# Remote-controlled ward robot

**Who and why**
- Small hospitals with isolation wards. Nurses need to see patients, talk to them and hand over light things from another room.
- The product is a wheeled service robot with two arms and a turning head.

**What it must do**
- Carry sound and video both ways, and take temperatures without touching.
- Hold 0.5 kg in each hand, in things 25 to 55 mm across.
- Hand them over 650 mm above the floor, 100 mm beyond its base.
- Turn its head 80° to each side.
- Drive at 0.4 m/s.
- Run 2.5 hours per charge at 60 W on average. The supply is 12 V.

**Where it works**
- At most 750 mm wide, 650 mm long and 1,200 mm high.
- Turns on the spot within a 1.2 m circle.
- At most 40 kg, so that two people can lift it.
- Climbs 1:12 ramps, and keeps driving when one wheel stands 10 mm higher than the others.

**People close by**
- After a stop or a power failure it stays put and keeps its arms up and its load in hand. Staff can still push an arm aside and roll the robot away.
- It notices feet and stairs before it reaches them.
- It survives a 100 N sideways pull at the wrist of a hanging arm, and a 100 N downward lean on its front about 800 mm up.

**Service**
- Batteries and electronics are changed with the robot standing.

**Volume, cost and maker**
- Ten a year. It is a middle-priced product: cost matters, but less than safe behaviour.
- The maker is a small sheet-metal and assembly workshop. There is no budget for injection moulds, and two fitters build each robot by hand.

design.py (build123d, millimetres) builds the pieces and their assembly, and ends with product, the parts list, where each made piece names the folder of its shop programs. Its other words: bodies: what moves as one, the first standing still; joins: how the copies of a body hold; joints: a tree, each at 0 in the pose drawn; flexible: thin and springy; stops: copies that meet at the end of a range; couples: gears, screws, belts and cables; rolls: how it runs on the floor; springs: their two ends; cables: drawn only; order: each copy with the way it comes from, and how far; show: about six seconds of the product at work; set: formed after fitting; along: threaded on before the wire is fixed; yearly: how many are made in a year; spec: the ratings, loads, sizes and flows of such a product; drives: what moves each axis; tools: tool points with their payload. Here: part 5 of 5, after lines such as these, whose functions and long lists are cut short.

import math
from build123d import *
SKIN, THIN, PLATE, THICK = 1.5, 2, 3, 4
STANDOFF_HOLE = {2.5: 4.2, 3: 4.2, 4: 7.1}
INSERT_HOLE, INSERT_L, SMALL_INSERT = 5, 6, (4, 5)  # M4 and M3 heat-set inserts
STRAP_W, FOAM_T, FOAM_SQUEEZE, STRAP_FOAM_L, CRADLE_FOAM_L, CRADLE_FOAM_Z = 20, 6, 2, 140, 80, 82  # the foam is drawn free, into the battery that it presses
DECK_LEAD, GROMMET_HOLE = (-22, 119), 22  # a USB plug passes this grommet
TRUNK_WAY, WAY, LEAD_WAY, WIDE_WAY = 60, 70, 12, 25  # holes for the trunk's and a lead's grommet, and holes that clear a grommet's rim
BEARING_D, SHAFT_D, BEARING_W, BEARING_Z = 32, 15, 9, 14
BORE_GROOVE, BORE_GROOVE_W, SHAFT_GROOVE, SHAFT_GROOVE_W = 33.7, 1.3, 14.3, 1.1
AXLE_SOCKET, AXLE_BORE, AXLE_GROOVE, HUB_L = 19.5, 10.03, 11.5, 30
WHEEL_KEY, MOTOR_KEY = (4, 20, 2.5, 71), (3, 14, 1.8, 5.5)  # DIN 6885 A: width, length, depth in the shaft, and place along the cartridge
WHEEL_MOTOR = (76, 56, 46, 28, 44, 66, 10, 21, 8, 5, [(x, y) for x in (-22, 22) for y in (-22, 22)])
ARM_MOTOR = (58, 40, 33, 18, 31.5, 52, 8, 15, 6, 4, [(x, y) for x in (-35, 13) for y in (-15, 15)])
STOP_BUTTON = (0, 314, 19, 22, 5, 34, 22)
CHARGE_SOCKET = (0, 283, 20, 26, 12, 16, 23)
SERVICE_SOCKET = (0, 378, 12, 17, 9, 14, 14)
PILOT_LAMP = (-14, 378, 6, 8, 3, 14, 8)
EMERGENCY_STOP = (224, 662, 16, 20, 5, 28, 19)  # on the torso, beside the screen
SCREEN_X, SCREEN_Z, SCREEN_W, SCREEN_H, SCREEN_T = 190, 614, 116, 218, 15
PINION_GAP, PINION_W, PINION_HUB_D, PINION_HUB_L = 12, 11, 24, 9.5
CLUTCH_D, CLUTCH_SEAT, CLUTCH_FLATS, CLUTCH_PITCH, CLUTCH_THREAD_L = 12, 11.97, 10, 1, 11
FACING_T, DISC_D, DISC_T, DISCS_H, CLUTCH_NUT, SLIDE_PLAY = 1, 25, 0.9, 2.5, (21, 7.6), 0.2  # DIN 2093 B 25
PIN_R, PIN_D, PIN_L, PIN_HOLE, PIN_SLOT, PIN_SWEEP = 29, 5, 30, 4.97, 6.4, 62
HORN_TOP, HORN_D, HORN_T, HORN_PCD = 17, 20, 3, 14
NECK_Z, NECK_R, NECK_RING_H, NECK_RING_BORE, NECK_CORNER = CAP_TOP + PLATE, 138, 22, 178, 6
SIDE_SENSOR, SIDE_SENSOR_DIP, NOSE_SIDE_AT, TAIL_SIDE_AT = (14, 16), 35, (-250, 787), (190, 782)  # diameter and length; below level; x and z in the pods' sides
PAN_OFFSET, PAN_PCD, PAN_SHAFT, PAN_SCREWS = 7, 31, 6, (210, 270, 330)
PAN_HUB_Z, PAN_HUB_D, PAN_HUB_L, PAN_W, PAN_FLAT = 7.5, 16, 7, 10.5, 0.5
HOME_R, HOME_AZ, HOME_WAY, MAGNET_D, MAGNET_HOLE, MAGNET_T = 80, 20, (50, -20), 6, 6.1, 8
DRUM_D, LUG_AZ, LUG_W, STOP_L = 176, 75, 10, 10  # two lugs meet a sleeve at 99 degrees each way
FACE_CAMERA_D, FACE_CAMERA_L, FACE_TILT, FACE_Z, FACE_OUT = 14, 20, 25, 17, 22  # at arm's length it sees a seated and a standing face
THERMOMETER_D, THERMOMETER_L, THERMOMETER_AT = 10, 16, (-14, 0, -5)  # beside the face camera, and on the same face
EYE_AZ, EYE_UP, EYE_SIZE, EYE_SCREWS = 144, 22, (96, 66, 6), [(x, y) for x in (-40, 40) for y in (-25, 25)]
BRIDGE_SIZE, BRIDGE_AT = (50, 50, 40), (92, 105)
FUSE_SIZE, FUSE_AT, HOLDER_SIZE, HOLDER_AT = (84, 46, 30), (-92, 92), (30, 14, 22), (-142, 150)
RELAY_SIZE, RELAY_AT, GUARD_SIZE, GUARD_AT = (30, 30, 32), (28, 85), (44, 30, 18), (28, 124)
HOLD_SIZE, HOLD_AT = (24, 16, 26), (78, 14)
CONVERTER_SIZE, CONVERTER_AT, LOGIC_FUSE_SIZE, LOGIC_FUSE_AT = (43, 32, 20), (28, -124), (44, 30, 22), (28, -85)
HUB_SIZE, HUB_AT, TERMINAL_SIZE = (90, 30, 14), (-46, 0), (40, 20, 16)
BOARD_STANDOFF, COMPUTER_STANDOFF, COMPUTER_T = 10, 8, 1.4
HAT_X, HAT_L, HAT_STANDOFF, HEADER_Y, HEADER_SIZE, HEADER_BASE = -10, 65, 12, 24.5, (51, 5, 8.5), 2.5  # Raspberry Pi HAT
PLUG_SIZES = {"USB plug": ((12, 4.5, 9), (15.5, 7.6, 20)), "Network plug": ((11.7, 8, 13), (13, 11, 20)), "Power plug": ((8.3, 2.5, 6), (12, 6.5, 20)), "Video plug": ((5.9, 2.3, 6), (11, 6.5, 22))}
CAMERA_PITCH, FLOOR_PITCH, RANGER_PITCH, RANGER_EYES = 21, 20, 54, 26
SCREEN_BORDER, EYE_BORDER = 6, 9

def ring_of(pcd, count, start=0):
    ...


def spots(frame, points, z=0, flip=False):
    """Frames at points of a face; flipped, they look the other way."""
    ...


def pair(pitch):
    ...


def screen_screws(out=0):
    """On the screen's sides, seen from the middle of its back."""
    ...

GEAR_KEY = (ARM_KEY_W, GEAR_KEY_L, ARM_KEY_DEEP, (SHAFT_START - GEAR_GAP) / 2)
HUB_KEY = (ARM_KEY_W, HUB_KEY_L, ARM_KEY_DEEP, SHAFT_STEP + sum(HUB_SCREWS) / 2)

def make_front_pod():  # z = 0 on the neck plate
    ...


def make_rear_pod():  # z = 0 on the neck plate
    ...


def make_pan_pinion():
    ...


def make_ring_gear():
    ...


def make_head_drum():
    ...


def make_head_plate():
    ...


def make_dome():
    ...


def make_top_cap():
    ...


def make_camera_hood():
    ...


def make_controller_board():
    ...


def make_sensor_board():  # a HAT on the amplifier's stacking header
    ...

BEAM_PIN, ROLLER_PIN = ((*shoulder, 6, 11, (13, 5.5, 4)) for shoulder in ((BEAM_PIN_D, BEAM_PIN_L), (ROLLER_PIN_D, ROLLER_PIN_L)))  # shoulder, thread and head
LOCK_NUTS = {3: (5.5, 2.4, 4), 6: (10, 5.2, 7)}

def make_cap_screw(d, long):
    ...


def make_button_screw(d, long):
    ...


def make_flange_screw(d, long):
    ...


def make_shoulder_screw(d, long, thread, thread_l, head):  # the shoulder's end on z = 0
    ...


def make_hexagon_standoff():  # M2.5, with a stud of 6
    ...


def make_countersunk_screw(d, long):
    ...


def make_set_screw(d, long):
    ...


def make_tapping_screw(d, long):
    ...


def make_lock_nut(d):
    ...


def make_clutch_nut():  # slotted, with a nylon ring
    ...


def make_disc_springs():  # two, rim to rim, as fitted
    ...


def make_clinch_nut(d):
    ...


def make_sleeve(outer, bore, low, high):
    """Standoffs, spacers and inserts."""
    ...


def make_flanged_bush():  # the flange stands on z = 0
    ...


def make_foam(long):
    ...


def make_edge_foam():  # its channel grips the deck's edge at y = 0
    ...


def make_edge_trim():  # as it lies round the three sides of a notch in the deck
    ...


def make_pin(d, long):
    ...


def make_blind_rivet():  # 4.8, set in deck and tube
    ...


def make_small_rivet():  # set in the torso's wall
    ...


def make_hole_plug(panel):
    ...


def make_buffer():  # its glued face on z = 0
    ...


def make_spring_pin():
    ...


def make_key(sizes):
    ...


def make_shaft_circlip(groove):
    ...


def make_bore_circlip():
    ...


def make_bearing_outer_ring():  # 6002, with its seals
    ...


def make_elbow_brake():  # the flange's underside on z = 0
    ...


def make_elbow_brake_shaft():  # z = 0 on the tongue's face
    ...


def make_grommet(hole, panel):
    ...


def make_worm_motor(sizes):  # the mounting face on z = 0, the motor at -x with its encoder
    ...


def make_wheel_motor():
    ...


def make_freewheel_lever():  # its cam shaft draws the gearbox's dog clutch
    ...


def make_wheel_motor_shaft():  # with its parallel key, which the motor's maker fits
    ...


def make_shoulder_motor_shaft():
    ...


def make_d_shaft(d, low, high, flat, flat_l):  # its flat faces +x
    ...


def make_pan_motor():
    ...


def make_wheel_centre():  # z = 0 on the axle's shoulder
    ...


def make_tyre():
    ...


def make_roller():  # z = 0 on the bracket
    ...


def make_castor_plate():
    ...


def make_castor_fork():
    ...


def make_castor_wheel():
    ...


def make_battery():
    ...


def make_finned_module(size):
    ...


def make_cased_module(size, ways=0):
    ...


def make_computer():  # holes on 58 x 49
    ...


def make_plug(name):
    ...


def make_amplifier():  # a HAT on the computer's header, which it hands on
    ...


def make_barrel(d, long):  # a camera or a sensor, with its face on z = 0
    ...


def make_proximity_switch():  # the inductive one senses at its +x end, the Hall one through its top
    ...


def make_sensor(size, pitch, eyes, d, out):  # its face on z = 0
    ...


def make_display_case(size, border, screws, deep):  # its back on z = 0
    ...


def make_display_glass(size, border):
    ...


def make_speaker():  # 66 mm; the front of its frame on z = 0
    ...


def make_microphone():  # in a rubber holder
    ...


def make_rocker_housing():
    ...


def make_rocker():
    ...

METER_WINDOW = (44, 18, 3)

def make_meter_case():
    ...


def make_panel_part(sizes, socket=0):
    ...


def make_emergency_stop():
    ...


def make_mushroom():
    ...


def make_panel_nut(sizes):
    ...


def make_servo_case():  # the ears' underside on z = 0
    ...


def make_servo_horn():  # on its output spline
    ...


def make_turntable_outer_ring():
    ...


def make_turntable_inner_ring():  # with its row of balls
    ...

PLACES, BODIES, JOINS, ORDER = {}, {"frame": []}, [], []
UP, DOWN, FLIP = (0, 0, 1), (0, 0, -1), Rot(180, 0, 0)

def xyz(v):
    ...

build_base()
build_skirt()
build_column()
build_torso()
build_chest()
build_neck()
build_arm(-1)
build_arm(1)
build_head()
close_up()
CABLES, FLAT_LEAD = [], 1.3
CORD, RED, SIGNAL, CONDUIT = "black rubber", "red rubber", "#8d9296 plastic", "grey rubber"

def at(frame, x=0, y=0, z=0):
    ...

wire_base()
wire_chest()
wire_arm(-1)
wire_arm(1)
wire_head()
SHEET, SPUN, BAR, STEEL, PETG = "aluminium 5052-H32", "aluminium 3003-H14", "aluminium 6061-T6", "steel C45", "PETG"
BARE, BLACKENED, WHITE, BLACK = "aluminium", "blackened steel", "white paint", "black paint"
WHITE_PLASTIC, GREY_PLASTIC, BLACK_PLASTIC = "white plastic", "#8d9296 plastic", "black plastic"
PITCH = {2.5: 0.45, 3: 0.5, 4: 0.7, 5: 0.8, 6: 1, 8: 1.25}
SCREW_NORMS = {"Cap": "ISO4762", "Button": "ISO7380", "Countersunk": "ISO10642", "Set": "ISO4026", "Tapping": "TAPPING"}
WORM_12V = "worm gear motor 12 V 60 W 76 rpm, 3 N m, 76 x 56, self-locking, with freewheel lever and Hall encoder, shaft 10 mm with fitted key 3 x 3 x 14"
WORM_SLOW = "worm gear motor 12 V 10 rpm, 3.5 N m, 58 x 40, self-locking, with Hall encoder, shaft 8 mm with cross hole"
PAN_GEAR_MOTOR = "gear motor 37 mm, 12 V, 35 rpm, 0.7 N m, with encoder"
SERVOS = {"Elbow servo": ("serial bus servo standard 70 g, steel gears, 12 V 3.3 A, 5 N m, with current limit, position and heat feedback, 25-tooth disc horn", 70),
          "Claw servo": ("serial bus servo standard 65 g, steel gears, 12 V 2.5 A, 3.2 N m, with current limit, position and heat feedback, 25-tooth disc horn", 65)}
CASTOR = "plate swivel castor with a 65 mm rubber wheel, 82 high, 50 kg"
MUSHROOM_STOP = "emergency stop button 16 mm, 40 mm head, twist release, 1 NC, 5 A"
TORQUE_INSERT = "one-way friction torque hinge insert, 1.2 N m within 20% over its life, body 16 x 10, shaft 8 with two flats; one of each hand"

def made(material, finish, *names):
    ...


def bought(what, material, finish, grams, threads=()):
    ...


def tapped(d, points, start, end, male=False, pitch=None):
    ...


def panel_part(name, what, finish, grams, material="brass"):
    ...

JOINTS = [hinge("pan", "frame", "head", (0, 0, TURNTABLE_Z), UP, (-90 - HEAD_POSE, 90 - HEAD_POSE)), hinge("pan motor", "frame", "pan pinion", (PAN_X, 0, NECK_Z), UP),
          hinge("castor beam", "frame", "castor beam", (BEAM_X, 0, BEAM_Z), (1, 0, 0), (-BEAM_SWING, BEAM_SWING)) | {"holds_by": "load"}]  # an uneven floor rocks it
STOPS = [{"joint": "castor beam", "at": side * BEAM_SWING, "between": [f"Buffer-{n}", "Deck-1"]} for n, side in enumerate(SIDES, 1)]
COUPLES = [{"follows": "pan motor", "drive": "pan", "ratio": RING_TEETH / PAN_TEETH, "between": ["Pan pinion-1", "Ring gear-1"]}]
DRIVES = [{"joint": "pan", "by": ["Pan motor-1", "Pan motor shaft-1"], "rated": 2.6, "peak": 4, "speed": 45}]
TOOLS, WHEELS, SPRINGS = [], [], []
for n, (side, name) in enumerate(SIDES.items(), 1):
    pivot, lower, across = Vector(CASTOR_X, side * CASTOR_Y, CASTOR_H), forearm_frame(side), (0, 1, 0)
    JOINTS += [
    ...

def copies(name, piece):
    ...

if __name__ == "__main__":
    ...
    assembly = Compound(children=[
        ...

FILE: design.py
        *copies("Front pod", make_front_pod()),  # Front pod
        *copies("Rear pod", make_rear_pod()),  # Rear pod
        *copies("Pan pinion", make_pan_pinion()),  # Pan pinion
        *copies("Ring gear", make_ring_gear()),  # Ring gear
        *copies("Head drum", make_head_drum()),  # Head drum
        *copies("Head plate", make_head_plate()),  # Head plate
        *copies("Dome", make_dome()),  # Dome
        *copies("Top cap", make_top_cap()),  # Top cap
        *copies("Camera hood", make_camera_hood()),  # Camera hood
        *copies("Controller board", make_controller_board()),  # Controller board
        *copies("Sensor board", make_sensor_board()),  # Sensor board
        *copies("Wheel motor", make_wheel_motor()),  # Wheel motor
        *copies("Wheel motor shaft", make_wheel_motor_shaft()),  # Wheel motor shaft
        *copies("Freewheel lever", make_freewheel_lever()),  # Freewheel lever
        *copies("Shoulder motor", make_worm_motor(ARM_MOTOR)),  # Shoulder motor
        *copies("Shoulder motor shaft", make_shoulder_motor_shaft()),  # Shoulder motor shaft
        *copies("Pan motor", make_pan_motor()),  # Pan motor
        *copies("Pan motor shaft", make_d_shaft(PAN_SHAFT, -5, 21, PAN_FLAT, 12)),  # Pan motor shaft
        *copies("Elbow servo", make_servo_case()),  # Elbow servo
        *copies("Elbow servo horn", make_servo_horn()),  # Elbow servo horn
        *copies("Claw servo", make_servo_case()),  # Claw servo
        *copies("Claw servo horn", make_servo_horn()),  # Claw servo horn
        *copies("Bearing outer ring", make_bearing_outer_ring()),  # Bearing outer ring
        *copies("Bearing inner ring", make_sleeve(20.4, SHAFT_D, 0, BEARING_W)),  # Bearing inner ring
        *copies("Elbow brake", make_elbow_brake()),  # Elbow brake
        *copies("Elbow brake shaft", make_elbow_brake_shaft()),  # Elbow brake shaft
        *copies("Turntable outer ring", make_turntable_outer_ring()),  # Turntable outer ring
        *copies("Turntable inner ring", make_turntable_inner_ring()),  # Turntable inner ring
        *copies("Wheel centre", make_wheel_centre()),  # Wheel centre
        *copies("Tyre", make_tyre()),  # Tyre
        *copies("Anti-tip roller", make_roller()),  # Anti-tip roller
        *copies("Castor plate", make_castor_plate()),  # Castor plate
        *copies("Castor fork", make_castor_fork()),  # Castor fork
        *copies("Castor wheel", make_castor_wheel()),  # Castor wheel
        *copies("Battery", make_battery()),  # Battery
        *copies("Wheel bridge", make_finned_module(BRIDGE_SIZE)),  # Wheel bridge
        *copies("Fuse block", make_cased_module(FUSE_SIZE, 6)),  # Fuse block
        *copies("Logic fuse block", make_cased_module(LOGIC_FUSE_SIZE, 4)),  # Logic fuse block
        *copies("Battery fuse", make_cased_module(HOLDER_SIZE, 1)),  # Battery fuse
        *copies("Battery guard", make_cased_module(GUARD_SIZE)),  # Battery guard
        *copies("Motor relay", make_cased_module(RELAY_SIZE)),  # Motor relay
        *copies("Hold relay", make_cased_module(HOLD_SIZE)),  # Hold relay
        *copies("Logic converter", make_finned_module(CONVERTER_SIZE)),  # Logic converter
        *copies("Amplifier", make_amplifier()),  # Amplifier
        *copies("USB hub", make_cased_module(HUB_SIZE, 7)),  # USB hub
        *copies("Terminal block", make_cased_module(TERMINAL_SIZE, 4)),  # Terminal block
        *copies("Computer", make_computer()),  # Computer
        *copies("USB plug", make_plug("USB plug")),  # USB plug
        *copies("Network plug", make_plug("Network plug")),  # Network plug
        *copies("Power plug", make_plug("Power plug")),  # Power plug
        *copies("Video plug", make_plug("Video plug")),  # Video plug
        *copies("Limit switch", make_proximity_switch()),  # Limit switch
        *copies("Home switch", make_proximity_switch()),  # Home switch
        *copies("Home magnet", make_pin(MAGNET_D, MAGNET_T)),  # Home magnet
        *copies("Camera", make_sensor((30, 26, 10), CAMERA_PITCH, [(0, 0)], 14, 4)),  # Camera
        *copies("Face camera", make_barrel(FACE_CAMERA_D, FACE_CAMERA_L)),  # Face camera
        *copies("Thermometer", make_barrel(THERMOMETER_D, THERMOMETER_L)),  # Thermometer
        *copies("Side sensor", make_barrel(*SIDE_SENSOR)),  # Side sensor
        *copies("Ranger", make_sensor((62, 22, 10), RANGER_PITCH, pair(RANGER_EYES), 16, 4)),  # Ranger
        *copies("Floor sensor", make_sensor((28, 16, 6), FLOOR_PITCH, [(0, 0)], 9, PLATE)),  # Floor sensor
        *copies("Antenna", make_pin(30, 10)),  # Antenna
        *copies("Screen", make_display_case((SCREEN_W, SCREEN_H, SCREEN_T), SCREEN_BORDER, screen_screws(), 7)),  # Screen
        *copies("Screen glass", make_display_glass((SCREEN_W, SCREEN_H, SCREEN_T), SCREEN_BORDER)),  # Screen glass
        *copies("Eye display", make_display_case(EYE_SIZE, EYE_BORDER, spots(Pos(), EYE_SCREWS, 0, True), 4.6)),  # Eye display
        *copies("Eye glass", make_display_glass(EYE_SIZE, EYE_BORDER)),  # Eye glass
        *copies("Speaker", make_speaker()),  # Speaker
        *copies("Microphone", make_microphone()),  # Microphone
        *copies("Meter", make_meter_case()),  # Meter
        *copies("Meter face", make_display_glass(METER_WINDOW, 0)),  # Meter face
        *copies("Rocker switch", make_rocker_housing()),  # Rocker switch
        *copies("Rocker", make_rocker()),  # Rocker
        *copies("Start switch", make_rocker_housing()),  # Start switch
        *copies("Start rocker", make_rocker()),  # Start rocker
        *copies("Emergency stop", make_emergency_stop()),  # Emergency stop
        *copies("Mushroom", make_mushroom()),  # Mushroom
        *copies("Emergency stop nut", make_panel_nut(EMERGENCY_STOP)),  # Emergency stop nut
        *copies("Stop button", make_panel_part(STOP_BUTTON)),  # Stop button
        *copies("Stop button nut", make_panel_nut(STOP_BUTTON)),  # Stop button nut
        *copies("Charge socket", make_panel_part(CHARGE_SOCKET, 16)),  # Charge socket
        *copies("Charge socket nut", make_panel_nut(CHARGE_SOCKET)),  # Charge socket nut
        *copies("Service socket", make_panel_part(SERVICE_SOCKET, 9)),  # Service socket
        *copies("Service socket nut", make_panel_nut(SERVICE_SOCKET)),  # Service socket nut
        *copies("Pilot lamp", make_panel_part(PILOT_LAMP)),  # Pilot lamp
        *copies("Pilot lamp nut", make_panel_nut(PILOT_LAMP)),  # Pilot lamp nut
        *copies("Large grommet", make_grommet(GROMMET_HOLE, PLATE)),  # Large grommet
        *copies("Small grommet", make_grommet(LEAD_WAY, PLATE)),  # Small grommet
        *copies("Ring grommet", make_grommet(GROMMET_HOLE, THIN)),  # Ring grommet
        *copies("Trunk grommet", make_grommet(TRUNK_WAY, THIN)),  # Trunk grommet
        *copies("Battery foam", make_foam(STRAP_FOAM_L)),  # Battery foam
        *copies("Cradle foam", make_foam(CRADLE_FOAM_L)),  # Cradle foam
        *copies("Edge foam", make_edge_foam()),  # Edge foam
        *copies("Edge trim", make_edge_trim()),  # Edge trim
        *copies("Buffer", make_buffer()),  # Buffer
        *copies("Hole plug", make_hole_plug(SKIN)),  # Hole plug
        *copies("Head plate plug", make_hole_plug(THIN)),  # Head plate plug
        *copies("Flanged bush", make_flanged_bush()),  # Flanged bush
        *copies("Friction washer", make_sleeve(PINION_HUB_D, CLUTCH_D + SLIDE_PLAY, 0, FACING_T)),  # Friction washer
        *copies("Disc springs", make_disc_springs()),  # Disc springs
        *copies("Clutch nut", make_clutch_nut()),  # Clutch nut
        *copies("Spacer M4x10", make_sleeve(8, 4.3, 0, STOP_L)),  # Spacer M4x10
        *copies("Key", make_key(WHEEL_KEY)),  # Key
        *copies("Gear key", make_key(GEAR_KEY)),  # Gear key
        *copies("Hub key", make_key(HUB_KEY)),  # Hub key
        *copies("Spring pin", make_spring_pin()),  # Spring pin
        *copies("Shaft circlip", make_shaft_circlip(SHAFT_GROOVE)),  # Shaft circlip
        *copies("Wheel circlip", make_shaft_circlip(AXLE_GROOVE)),  # Wheel circlip
        *copies("Bore circlip", make_bore_circlip()),  # Bore circlip
        *copies("Stop pin", make_pin(PIN_D, PIN_L)),  # Stop pin
        *copies("Blind rivet", make_blind_rivet()),  # Blind rivet
        *copies("Small rivet", make_small_rivet()),  # Small rivet
        *copies("Lock nut M6", make_lock_nut(6)),  # Lock nut M6
        *copies("Lock nut M3", make_lock_nut(3)),  # Lock nut M3
        *copies("Clinch nut M4", make_clinch_nut(4)),  # Clinch nut M4
        *copies("Clinch nut M6", make_clinch_nut(6)),  # Clinch nut M6
        *copies("Insert M4", make_sleeve(INSERT_HOLE, 4, -INSERT_L, 0)),  # Insert M4
        *copies("Insert M3", make_sleeve(SMALL_INSERT[0], 3, -SMALL_INSERT[1], 0)),  # Insert M3
        *copies("Hexagon standoff", make_hexagon_standoff()),  # Hexagon standoff
        *copies("Standoff M2.5x11", make_sleeve(STANDOFF_HOLE[2.5], 2.5, 0, PLATE + COMPUTER_STANDOFF)),  # Standoff M2.5x11
        *copies("Standoff M3x13", make_sleeve(STANDOFF_HOLE[3], 3, 0, PLATE + BOARD_STANDOFF)),  # Standoff M3x13
        *copies("Standoff M4x23", make_sleeve(STANDOFF_HOLE[4], 4, 0, PLATE + NECK_RING_H - THIN)),  # Standoff M4x23
        *copies("Button screw M2.5x6", make_button_screw(2.5, 6)),  # Button screw M2.5x6
        *copies("Button screw M3x10", make_button_screw(3, 10)),  # Button screw M3x10
        *copies("Button screw M3x16", make_button_screw(3, 16)),  # Button screw M3x16
        *copies("Button screw M3x6", make_button_screw(3, 6)),  # Button screw M3x6
        *copies("Button screw M3x8", make_button_screw(3, 8)),  # Button screw M3x8
        *copies("Button screw M4x10", make_button_screw(4, 10)),  # Button screw M4x10
        *copies("Button screw M4x12", make_button_screw(4, 12)),  # Button screw M4x12
        *copies("Button screw M4x8", make_button_screw(4, 8)),  # Button screw M4x8
        *copies("Dome screw", make_button_screw(4, 8)),  # Dome screw
        *copies("Cap screw M4x30", make_cap_screw(4, 30)),  # Cap screw M4x30
        *copies("Cap screw M4x65", make_cap_screw(4, 65)),  # Cap screw M4x65
        *copies("Cap screw M5x10", make_cap_screw(5, 10)),  # Cap screw M5x10
        *copies("Cap screw M6x12", make_cap_screw(6, 12)),  # Cap screw M6x12
        *copies("Cap screw M8x20", make_cap_screw(8, 20)),  # Cap screw M8x20
        *copies("Countersunk screw M4x12", make_countersunk_screw(4, 12)),  # Countersunk screw M4x12
        *copies("Countersunk screw M4x20", make_countersunk_screw(4, 20)),  # Countersunk screw M4x20
        *copies("Flange screw M5x12", make_flange_screw(5, 12)),  # Flange screw M5x12
        *copies("Flange screw M6x16", make_flange_screw(6, 16)),  # Flange screw M6x16
        *copies("Shoulder screw 8x16", make_shoulder_screw(*ROLLER_PIN)),  # Shoulder screw 8x16
        *copies("Shoulder screw 8x80", make_shoulder_screw(*BEAM_PIN)),  # Shoulder screw 8x80
        *copies("Set screw M3x5", make_set_screw(3, 5)),  # Set screw M3x5
        *copies("Set screw M6x6", make_set_screw(6, 6)),  # Set screw M6x6
        *copies("Tapping screw 2.9x9.5", make_tapping_screw(2.9, 9.5)),  # Tapping screw 2.9x9.5
        *copies("Tapping screw 4.2x13", make_tapping_screw(4.2, 13)),  # Tapping screw 4.2x13
        *copies("Tapping screw 4.2x16", make_tapping_screw(4.2, 16)),  # Tapping screw 4.2x16
    ])

product = {
    "name": "Hospital service robot",
    "yearly": 10,
    "pieces": {
        **made(BAR, BARE, "Cross tube", "Frame rail", "Pillar", "Bearing housing", "Bearing spacer", "Yoke post"),
        **made(SHEET, BARE, "Deck", "Battery cradle", "Battery strap", "Castor beam", "Waist plate", "Bulkhead", "Chest side", "Pinion yoke", "Tray"),
        **made("mild steel S235", "zinc steel", "Left drive bracket", "Right drive bracket", "Beam hanger", "Brake anchor"),
        **made("mild steel S235", BLACKENED, "Pressure washer"),
        **made(STEEL, BLACKENED, "Wheel axle", "Shoulder shaft", "Shoulder gear", "Shoulder pinion", "Pinion shaft"),
        **made(SHEET, WHITE, "Side panel", "End panel", "Notch liner", "Skirt crown", "Arm cover"),
        **made(SPUN, WHITE, "Column", "Torso", "Torso cap"),
        **made("resin", BLACK_PLASTIC, "Grille"),
        **made("resin", WHITE_PLASTIC, "Grille ring", "Arm cap"),
        **made(PETG, WHITE_PLASTIC, "Screen housing", "Left palm", "Right palm"),
        **made(BAR, "black anodised", "Shoulder hub"),
        **made("felt", "black felt", "Felt ring"),
        **made(SHEET, BLACK, "Arm spar", "Neck plate", "Head plate"),
        **made(PETG, BLACK_PLASTIC, "Cuff", "Shoulder pad", "Left wrist", "Right wrist", "Front pod", "Rear pod", "Head drum", "Top cap", "Camera hood"),
        **made(PETG, GREY_PLASTIC, "Left finger", "Right finger"),
        **made("ABS", GREY_PLASTIC, "Palm cover"),
        **made("rubber", "black rubber", "Grip pad"),
        **made("spring steel", "steel", "Left claw spring", "Right claw spring"),
        **made(SPUN, BLACK, "Neck ring"),

        **made("brass C360", "brass", "Pan pinion"),
        **made("acetal (POM)", BLACK_PLASTIC, "Ring gear"),
        **made("ABS", WHITE_PLASTIC, "Dome"),
        **made("FR4", "green plastic", "Controller board", "Sensor board"),
        "Wheel motor": bought(WORM_12V, "zinc", "zinc steel", 870, tapped(*WHEEL_MOTOR[9:], 0, -WHEEL_MOTOR[8])),
        "Wheel motor shaft": bought(WORM_12V, "steel", "steel", 30),
        "Freewheel lever": bought(WORM_12V, "steel", "#e0b020 paint", 44),
        "Shoulder motor": bought(WORM_SLOW, "zinc", "zinc steel", 400, tapped(*ARM_MOTOR[9:], 0, -ARM_MOTOR[8])),
        "Shoulder motor shaft": bought(WORM_SLOW, "steel", "steel", 20),
        "Pan motor": bought(PAN_GEAR_MOTOR, "steel", "zinc steel", 175, tapped(3, [(x, y - PAN_OFFSET) for x, y in ring_of(PAN_PCD, 6, 30) if y < PAN_OFFSET + 5], 0, -3.5)),
        "Pan motor shaft": bought(PAN_GEAR_MOTOR, "steel", "steel", 5),
        **{name: bought(what, "aluminium", BLACK_PLASTIC, grams) for name, (what, grams) in SERVOS.items()},
        **{name + " horn": bought(what, "aluminium", BARE, 4, tapped(3, ring_of(HORN_PCD, 4), HORN_TOP, HORN_TOP - HORN_T)) for name, (what, _) in SERVOS.items()},
        **{name: {"bought": "BEARING 6002"} for name in ("Bearing outer ring", "Bearing inner ring")},
        "Elbow brake": bought(TORQUE_INSERT, "zinc", BLACK, 12),
        "Elbow brake shaft": bought(TORQUE_INSERT, "steel", "steel", 4.5),
        **{name: bought("turntable ball bearing 200 mm, aluminium rings, 40 kg", "aluminium", BLACK, 165) for name in ("Turntable outer ring", "Turntable inner ring")},
        "Wheel centre": bought("drive wheel 125 x 30, polyurethane on aluminium, keyed bore 12, 80 kg", "aluminium", "#c0281e paint", 245),
        "Tyre": bought("drive wheel 125 x 30, polyurethane on aluminium, keyed bore 12, 80 kg", "rubber", "#c0281e plastic", 140),
        "Anti-tip roller": bought("nylon roller 32 x 14, plain bore 8, 40 kg", "PA6", BLACK_PLASTIC, 12),
        "Castor plate": bought(CASTOR, "zinc steel", "zinc steel", 130),
        "Castor fork": bought(CASTOR, "zinc steel", "zinc steel", 165),
        "Castor wheel": bought(CASTOR, "rubber", "grey", 70),
        "Battery": bought("sealed lead-acid battery 12 V 9 Ah, 151 x 65 x 94, F2 tabs", "ABS", BLACK_PLASTIC, 2650),
        "Wheel bridge": bought("H-bridge motor driver module BTS7960, 27 V 43 A, with current sense and heat sink", "aluminium", BLACK, 70),
        "Fuse block": bought("blade fuse block, 6 ways with negative bus, 32 V 100 A, fuses 5 to 20 A", "PA6", BLACK_PLASTIC, 130),
        "Logic fuse block": bought("mini blade fuse block, 4 ways with negative bus, 32 V 30 A, fuses 2 to 4 A", "PA6", BLACK_PLASTIC, 35),
        "Battery fuse": bought("blade fuse holder 32 V with a 30 A fuse", "PA6", BLACK_PLASTIC, 14),
        "Battery guard": bought("low-voltage cut-off module 12 V 10 A with adjustable level and delay, set to open after 10 s under 10.8 V", "ABS", BLACK_PLASTIC, 25),
        "Motor relay": bought("relay 12 V 80 A, normally open, with coil diode", "PA6", BLACK_PLASTIC, 48),
        "Hold relay": bought("relay 12 V 10 A, normally open, with coil diode", "PA6", BLACK_PLASTIC, 16),
        "Logic converter": bought("step-down converter 12 V to 5 V 8 A", "aluminium", BARE, 55),
        "Amplifier": bought("I2S audio HAT 5 V, 2 x 3 W with microphone input and stacking header", "FR4", "green plastic", 22),
        "USB hub": bought("powered USB hub, 7 ports, 5 V 2 A", "ABS", BLACK_PLASTIC, 38),
        "Terminal block": bought("terminal block, 4 ways, 10 A, with two 3-pin headers", "PA6", BLACK_PLASTIC, 18),
        "Computer": bought("single-board computer Raspberry Pi 4, 5 V 3 A", "FR4", "green plastic", 48),
        **{name: bought(f"moulded {kind} plug, on its lead", "PVC", BLACK_PLASTIC, 4) for name, kind in zip(PLUG_SIZES, ("USB-A", "RJ45", "USB-C", "micro-HDMI"))},
        "Limit switch": bought("flat inductive proximity switch 12 V, NPN open collector, 4 mm", "PBT-GF30", "#e0b020 plastic", 8),
        "Home switch": bought("flat Hall switch 3.3 V, NPN", "PBT-GF30", BLACK_PLASTIC, 6),
        "Home magnet": {"bought": "MAGNET 6x8"},
        "Camera": bought("USB camera module 1080p, 5 V, cased", "ABS", BLACK_PLASTIC, 18, tapped(3, pair(CAMERA_PITCH), 0, -6)),
        "Face camera": bought("USB barrel camera 1080p, 5 V, 14 x 20", "aluminium", BLACK_PLASTIC, 7),
        "Floor sensor": bought("time-of-flight ranger VL53L7CX, 8 x 8 zones over 60 x 60 degrees, 3.3 V, cased", "ABS", BLACK_PLASTIC, 4, tapped(3, pair(FLOOR_PITCH), 0, -6)),
        "Side sensor": bought("time-of-flight ranger VL53L7CX, 8 x 8 zones over 60 x 60 degrees, 3.3 V, in a barrel 14 x 16", "ABS", BLACK_PLASTIC, 3),
        "Thermometer": bought("USB infrared array thermometer MLX90640, 32 x 24 points over 55 x 35 degrees, 5 V, in a barrel 10 x 16", "aluminium", BLACK_PLASTIC, 3),
        "Ranger": bought("ultrasonic ranger 3.3 V, I2C, 4 m, cased", "ABS", BLACK_PLASTIC, 14, tapped(3, pair(RANGER_PITCH), 0, -6)),
        "Antenna": bought("USB Wi-Fi adapter with puck antenna, 5 V", "ABS", BLACK_PLASTIC, 12),
        "Screen": bought("touch display 9 inch, HDMI and USB, 5 V 1 A", "ABS", BLACK_PLASTIC, 290,
                         [{"male": False, "d": 3, "pitch": PITCH[3], "from": xyz(screw.position), "to": xyz(at(screw, z=-7))} for screw in screen_screws()]),
        "Screen glass": bought("touch display 9 inch, HDMI and USB, 5 V 1 A", "glass", "#1c2a38 plastic", 55),
        "Eye display": bought("USB display 3.5 inch, 5 V, cased", "ABS", BLACK_PLASTIC, 45, tapped(3, EYE_SCREWS, 0, 4.6)),
        "Eye glass": bought("USB display 3.5 inch, 5 V, cased", "glass", "#1c2a38 plastic", 9),
        "Speaker": bought("speaker 66 mm, square frame, 4 ohm 5 W", "steel", BLACK_PLASTIC, 110),
        "Microphone": bought("electret microphone 6 mm in a rubber holder", "rubber", "black rubber", 2),
        "Meter": bought("panel volt and ampere meter, 30 V 10 A, for a cut-out 58 x 26", "ABS", BLACK_PLASTIC, 22),
        "Meter face": bought("panel volt and ampere meter, 30 V 10 A, for a cut-out 58 x 26", "acrylic", "#3a2448 plastic", 2),
        "Rocker switch": bought("red rocker switch, snaps into 19.2 x 13, on-off, 10 A", "PA6", BLACK_PLASTIC, 3),
        "Rocker": bought("red rocker switch, snaps into 19.2 x 13, on-off, 10 A", "PC", "#c0281e plastic", 1),
        "Start switch": bought("red rocker switch, snaps into 19.2 x 13, momentary on, 10 A", "PA6", BLACK_PLASTIC, 3),
        "Start rocker": bought("red rocker switch, snaps into 19.2 x 13, momentary on, 10 A", "PC", "#c0281e plastic", 1),
        **panel_part("Emergency stop", MUSHROOM_STOP, "#e0b020 plastic", 8, "PA6"),
        "Mushroom": bought(MUSHROOM_STOP, "PA6", "#c0281e plastic", 10),
        **panel_part("Stop button", "latching stop push button 19 mm, normally closed, 5 A", BLACK_PLASTIC, 25),
        **panel_part("Charge socket", "round panel socket M20, 2 pins, 10 A, with a break contact that its plug opens", BLACK_PLASTIC, 24),
        **panel_part("Service socket", "round panel socket M12, 4 pins, 5 A", BLACK_PLASTIC, 8),
        **panel_part("Pilot lamp", "LED pilot lamp 6 mm, 12 V, blue", "#2a5fd0 plastic", 3),
        "Large grommet": bought("open cable grommet, hole 22, panel 3", "rubber", CORD, 1.3),
        "Small grommet": bought("open cable grommet, hole 12, panel 3", "rubber", CORD, 0.6),
        "Ring grommet": bought("open cable grommet, hole 22, panel 2", "rubber", CORD, 1.1),
        "Trunk grommet": bought("open cable grommet, hole 60, panel 2", "rubber", CORD, 3),
        "Battery foam": bought("self-adhesive foam tape 20 x 6", "foam", "black rubber", 2),
        "Cradle foam": bought("self-adhesive foam tape 20 x 6", "foam", "black rubber", 1.2),
        "Edge foam": bought("self-adhesive sponge rubber edge profile 11 x 9, panel 3, cut to length", "foam", "black rubber", 1),
        "Edge trim": bought("self-adhesive rubber edge trim, U section, panel 3, cut to length", "rubber", CORD, 1.8),
        "Buffer": {"bought": "FOOT 16x8"},
        **{name: bought("hole plug 12 mm, flat head 15.5, panel 0.8 to 3.2", "PA6", WHITE_PLASTIC, 0.6) for name in ("Hole plug", "Head plate plug")},
        "Flanged bush": bought("flanged sintered bush 8 x 12 x 8, flange 16 x 2", "sintered bronze", "bronze", 4.6),
        "Friction washer": bought("friction washer for slip clutches, 24 x 12.2 x 1, resin-bonded lining, dry", "phenolic laminate", "#5a4632 plastic", 0.6),
        "Disc springs": bought("stack of 2 disc springs DIN 2093 B 25 x 12.2 x 0.9 in series, 3.2 free, 640 N at 2.5", "spring steel", BLACKENED, 5.3),
        "Clutch nut": bought("self-locking slotted nut GUK M12x1, 21 x 7.6", "steel", "zinc steel", 11, tapped(CLUTCH_D, [(0, 0)], 0, CLUTCH_NUT[1], pitch=CLUTCH_PITCH)),
        "Spacer M4x10": bought("aluminium round spacer M4 x 10, plain, outside 8", "aluminium", BARE, 1),
        **{name: bought(f"parallel key DIN6885 A {wide} x {wide} x {long}, steel C45", STEEL, "steel", round(wide * wide * long / 135, 1))
           for name, (wide, long, *_) in (("Key", WHEEL_KEY), ("Gear key", GEAR_KEY), ("Hub key", HUB_KEY))},
        "Spring pin": bought("slotted spring pin ISO 8752 3 x 20, heavy duty, 6.32 kN", "spring steel", BLACKENED, 0.7) | {"flexible": True},
        "Shaft circlip": bought("shaft circlip DIN 471 15 x 1, groove 14.3 x 1.1", "spring steel", BLACKENED, 0.7) | {"flexible": True},
        "Wheel circlip": bought("shaft circlip DIN 471 12 x 1, groove 11.5 x 1.1", "spring steel", BLACKENED, 0.6) | {"flexible": True},
        "Bore circlip": bought("bore circlip DIN 472 32 x 1.2, groove 33.7 x 1.3", "spring steel", BLACKENED, 2.2) | {"flexible": True},
        "Blind rivet": bought("blind rivet 4.8 x 10, dome, aluminium, grip 4 to 6", "aluminium", BARE, 1) | {"set": True},
        "Small rivet": bought("blind rivet 2.4 x 4, dome, aluminium, grip 0.5 to 2", "aluminium", BARE, 0.2) | {"set": True},
        "Stop pin": bought("hardened dowel pin 5 m6 x 30, steel, ISO 8734", "steel", "steel", 4.6),
        **{f"Lock nut M{d}": {"bought": f"ISO10511 M{d}"} for d in LOCK_NUTS},
        "Insert M4": {"bought": "INSERT M4x6"},
        "Insert M3": {"bought": "INSERT M3x5"},
        "Dome screw": {"bought": "ISO7380 M4x8", "finish": WHITE},
        "Hexagon standoff": bought("male-female hexagon standoff M2.5 x 12 + 6, 5 across flats, brass", "brass", "brass", 2.2,
                                   tapped(2.5, [(0, 0)], 0, -6, True) + tapped(2.5, [(0, 0)], HAT_STANDOFF, HAT_STANDOFF - 6)),
        "Flange screw M5x12": bought("flanged button head socket screw ISO 7380-2 M5 x 12", "steel", BLACKENED, 3, tapped(5, [(0, 0)], 0, -12, True)),
        "Flange screw M6x16": bought("flanged button head socket screw ISO 7380-2 M6 x 16", "steel", BLACKENED, 5, tapped(6, [(0, 0)], 0, -16, True)),
        "Shoulder screw 8x16": bought("shoulder screw 8 x 16, M6, ISO 7379, 12.9", "steel", BLACKENED, 13.5, tapped(6, [(0, 0)], 0, -ROLLER_PIN[3], True)),
        "Shoulder screw 8x80": bought("shoulder screw 8 x 80, M6, ISO 7379, 12.9", "steel", BLACKENED, 39, tapped(6, [(0, 0)], 0, -BEAM_PIN[3], True)),
        **{name: {"bought": "CLINCH " + name.split()[-1]} for name in PLACES if name.startswith("Clinch nut")},
        **{name: {"bought": name.replace("Standoff", "STANDOFF")} for name in PLACES if name.startswith("Standoff")},
        **{name: {"bought": f"{SCREW_NORMS[name.split()[0]]} {name.split()[-1]}"} | ({"finish": "zinc steel"} if name in ("Button screw M4x8", "Button screw M3x16") else {})
           for name in PLACES if name.split()[0] in SCREW_NORMS and " screw " in name},
    },
    "bodies": BODIES,
    "joins": JOINS,
    "joints": JOINTS,
    "stops": STOPS,
    "springs": SPRINGS,
    "couples": COUPLES,
    "drives": DRIVES,
    "tools": TOOLS,
    "rolls": {"along": [-1, 0, 0], "wheels": WHEELS},
    # Batteries, 2 x 12 V 9 Ah side by side: each has a 30 A fuse of its own, and 4 mm2 leads to the right fuse block and to the minus buses, which 10 mm2 links.
    #   The lower leads pass the deck in rubber-lined notches. The right block holds 10 A for the charge socket (the charger is outside) and 5 A for the logic rail.
    # Logic rail, 12 V: battery guard (off after 10 s under 10.8 V, and with it the relay), main rocker, meter, logic converter, and back through the meter's shunt to the bus.
    #   The pilot lamp hangs on the main rocker.
    # 5 V 8 A: logic converter, then the logic fuse block, with 4 A for the computer (1 mm2) and 2 A each for the screen and the head's hub (0.5 mm2).
    #   The computer's four USB ports go to controller, touch screen, front camera and that hub (eyes, face and rear camera, thermometer, antenna), its HDMI to the screen,
    #   its network port to the service socket, and its header to the amplifier (speakers, microphone) and on to the sensor board.
    # 3.3 V 0.8 A, from the sensor board's regulator: both rangers, both floor sensors and the four side sensors (0.62 A), each on an I2C channel and a latching socket of its own.
    #   The floor sensors look down past the skirt, 400 ahead, 345 behind and 120 to each side. The side sensors look from 5 to 65 degrees below level: they take over the floor
    #   from there, past the 510 on which the corners swing, and see across the arms' paths, 250 ahead of the arms and 200 behind. What they find stops the wheels, which need 160
    #   from 0.5 m/s. The robot backs, and swings its corners, at half that speed.
    # Motor rail, 12 V, 54 A with every drive stalled: 10 mm2 to the motor relay (80 A) and on to the left fuse block, with 10 A for each wheel and 20 A for the controller
    #   (2.5 mm2, on an upright XT60 plug).
    #   The coils of motor relay and hold relay hang on main rocker, start rocker, stop button, emergency stop and the charge socket's break contact in series, and the hold relay's
    #   contact bridges the start rocker. Either stop, or a plugged-in charger, thus cuts every drive, and only the start rocker brings them back.
    #   The worms then hold wheels and shoulders, the brakes the elbows and the springs the claws. Arms and claws still give way to a hand, and the freewheel levers let the robot be pushed.
    # Wheel motors (7 A, 18 A at the start): a 43 A wheel bridge each, and 2 x 2.5 mm2 through the deck's grommets. The controller reads each bridge's current, and
    #   stops both wheels when it jumps at a contact. Each encoder has a thin lead of its own, which goes on in the bridge's signal lead to the controller.
    #   That lead's eight-way plug at the bridge has 3.3 V on VCC, R_EN and L_EN, ground on GND, ahead on RPWM, back on LPWM, and the current line on both R_IS and L_IS.
    # Shoulder motors (limited to 2.4 A) and pan motor (1.1 A): three bridges on the controller, one six-core lead each with the encoder.
    # Limit switches (12 V, through a 0.2 A PTC fuse a side) and home switch (3.3 V): inputs of the controller, one three-core lead a side and one to the neck.
    #   Each time an arm is lowered it finds its zero on its lower limit switch, so that a slipped clutch leaves no error.
    # Servos, 12 V (elbow 3.3 A and claw 2.5 A stalled): for each arm a 5 A fuse and a keyed 10 A plug on the controller, a grey conduit with 2 x 0.75 mm2 and the
    #   serial bus to the arm's terminal block, and a flat lead of 0.35 mm2 to each servo. They report place, load and heat; the elbows are limited to 2 N m, the claws to 1.
    #   Spring and brake carry what is held, so a servo at rest draws next to nothing.
    # The controller's JST XH plugs have a size for each pin-out: 3 ways for limit switches, 4 for the home switch, 6 for shoulder and pan motors, 7 for wheel signals.
    #   The last way of the home and wheel plugs stays empty.
    "cables": CABLES,
    # Every set screw, and every screw in a metal thread of a drive, goes in with medium thread locker, which is not listed as a join
    "order": ORDER,
    "show": [
        {"move": {"roll": 400, "pan": 45}, "seconds": 1.5},
        {"move": {"pan": -30, "left shoulder": 60, "left elbow": 30, "left claw": 45, "right shoulder": 25, "right elbow": 65, "right claw": 45}, "seconds": 2},
        {"move": {"left claw": 0, "right claw": 0}, "seconds": 0.7},
        {"move": {"pan": 0, "left shoulder": 10, "left elbow": 70, "right shoulder": 60, "right elbow": 30}, "seconds": 1.5},
        {"move": {"left claw": 45, "right claw": 45}, "seconds": 0.7},
    ],
    "spec": {"size": [546, 650, 1090], "grams": 30000, "volts": 12, "watts": 60, "run_hours": 2.5,
             "loads": [{"on": "Right wrist-1", "newtons": 100, "way": [0, 1, 0]}, {"on": "Front pod-1", "newtons": 100, "way": list(DOWN)}]},  # a hand pulls an arm aside, or leans on the pod
}
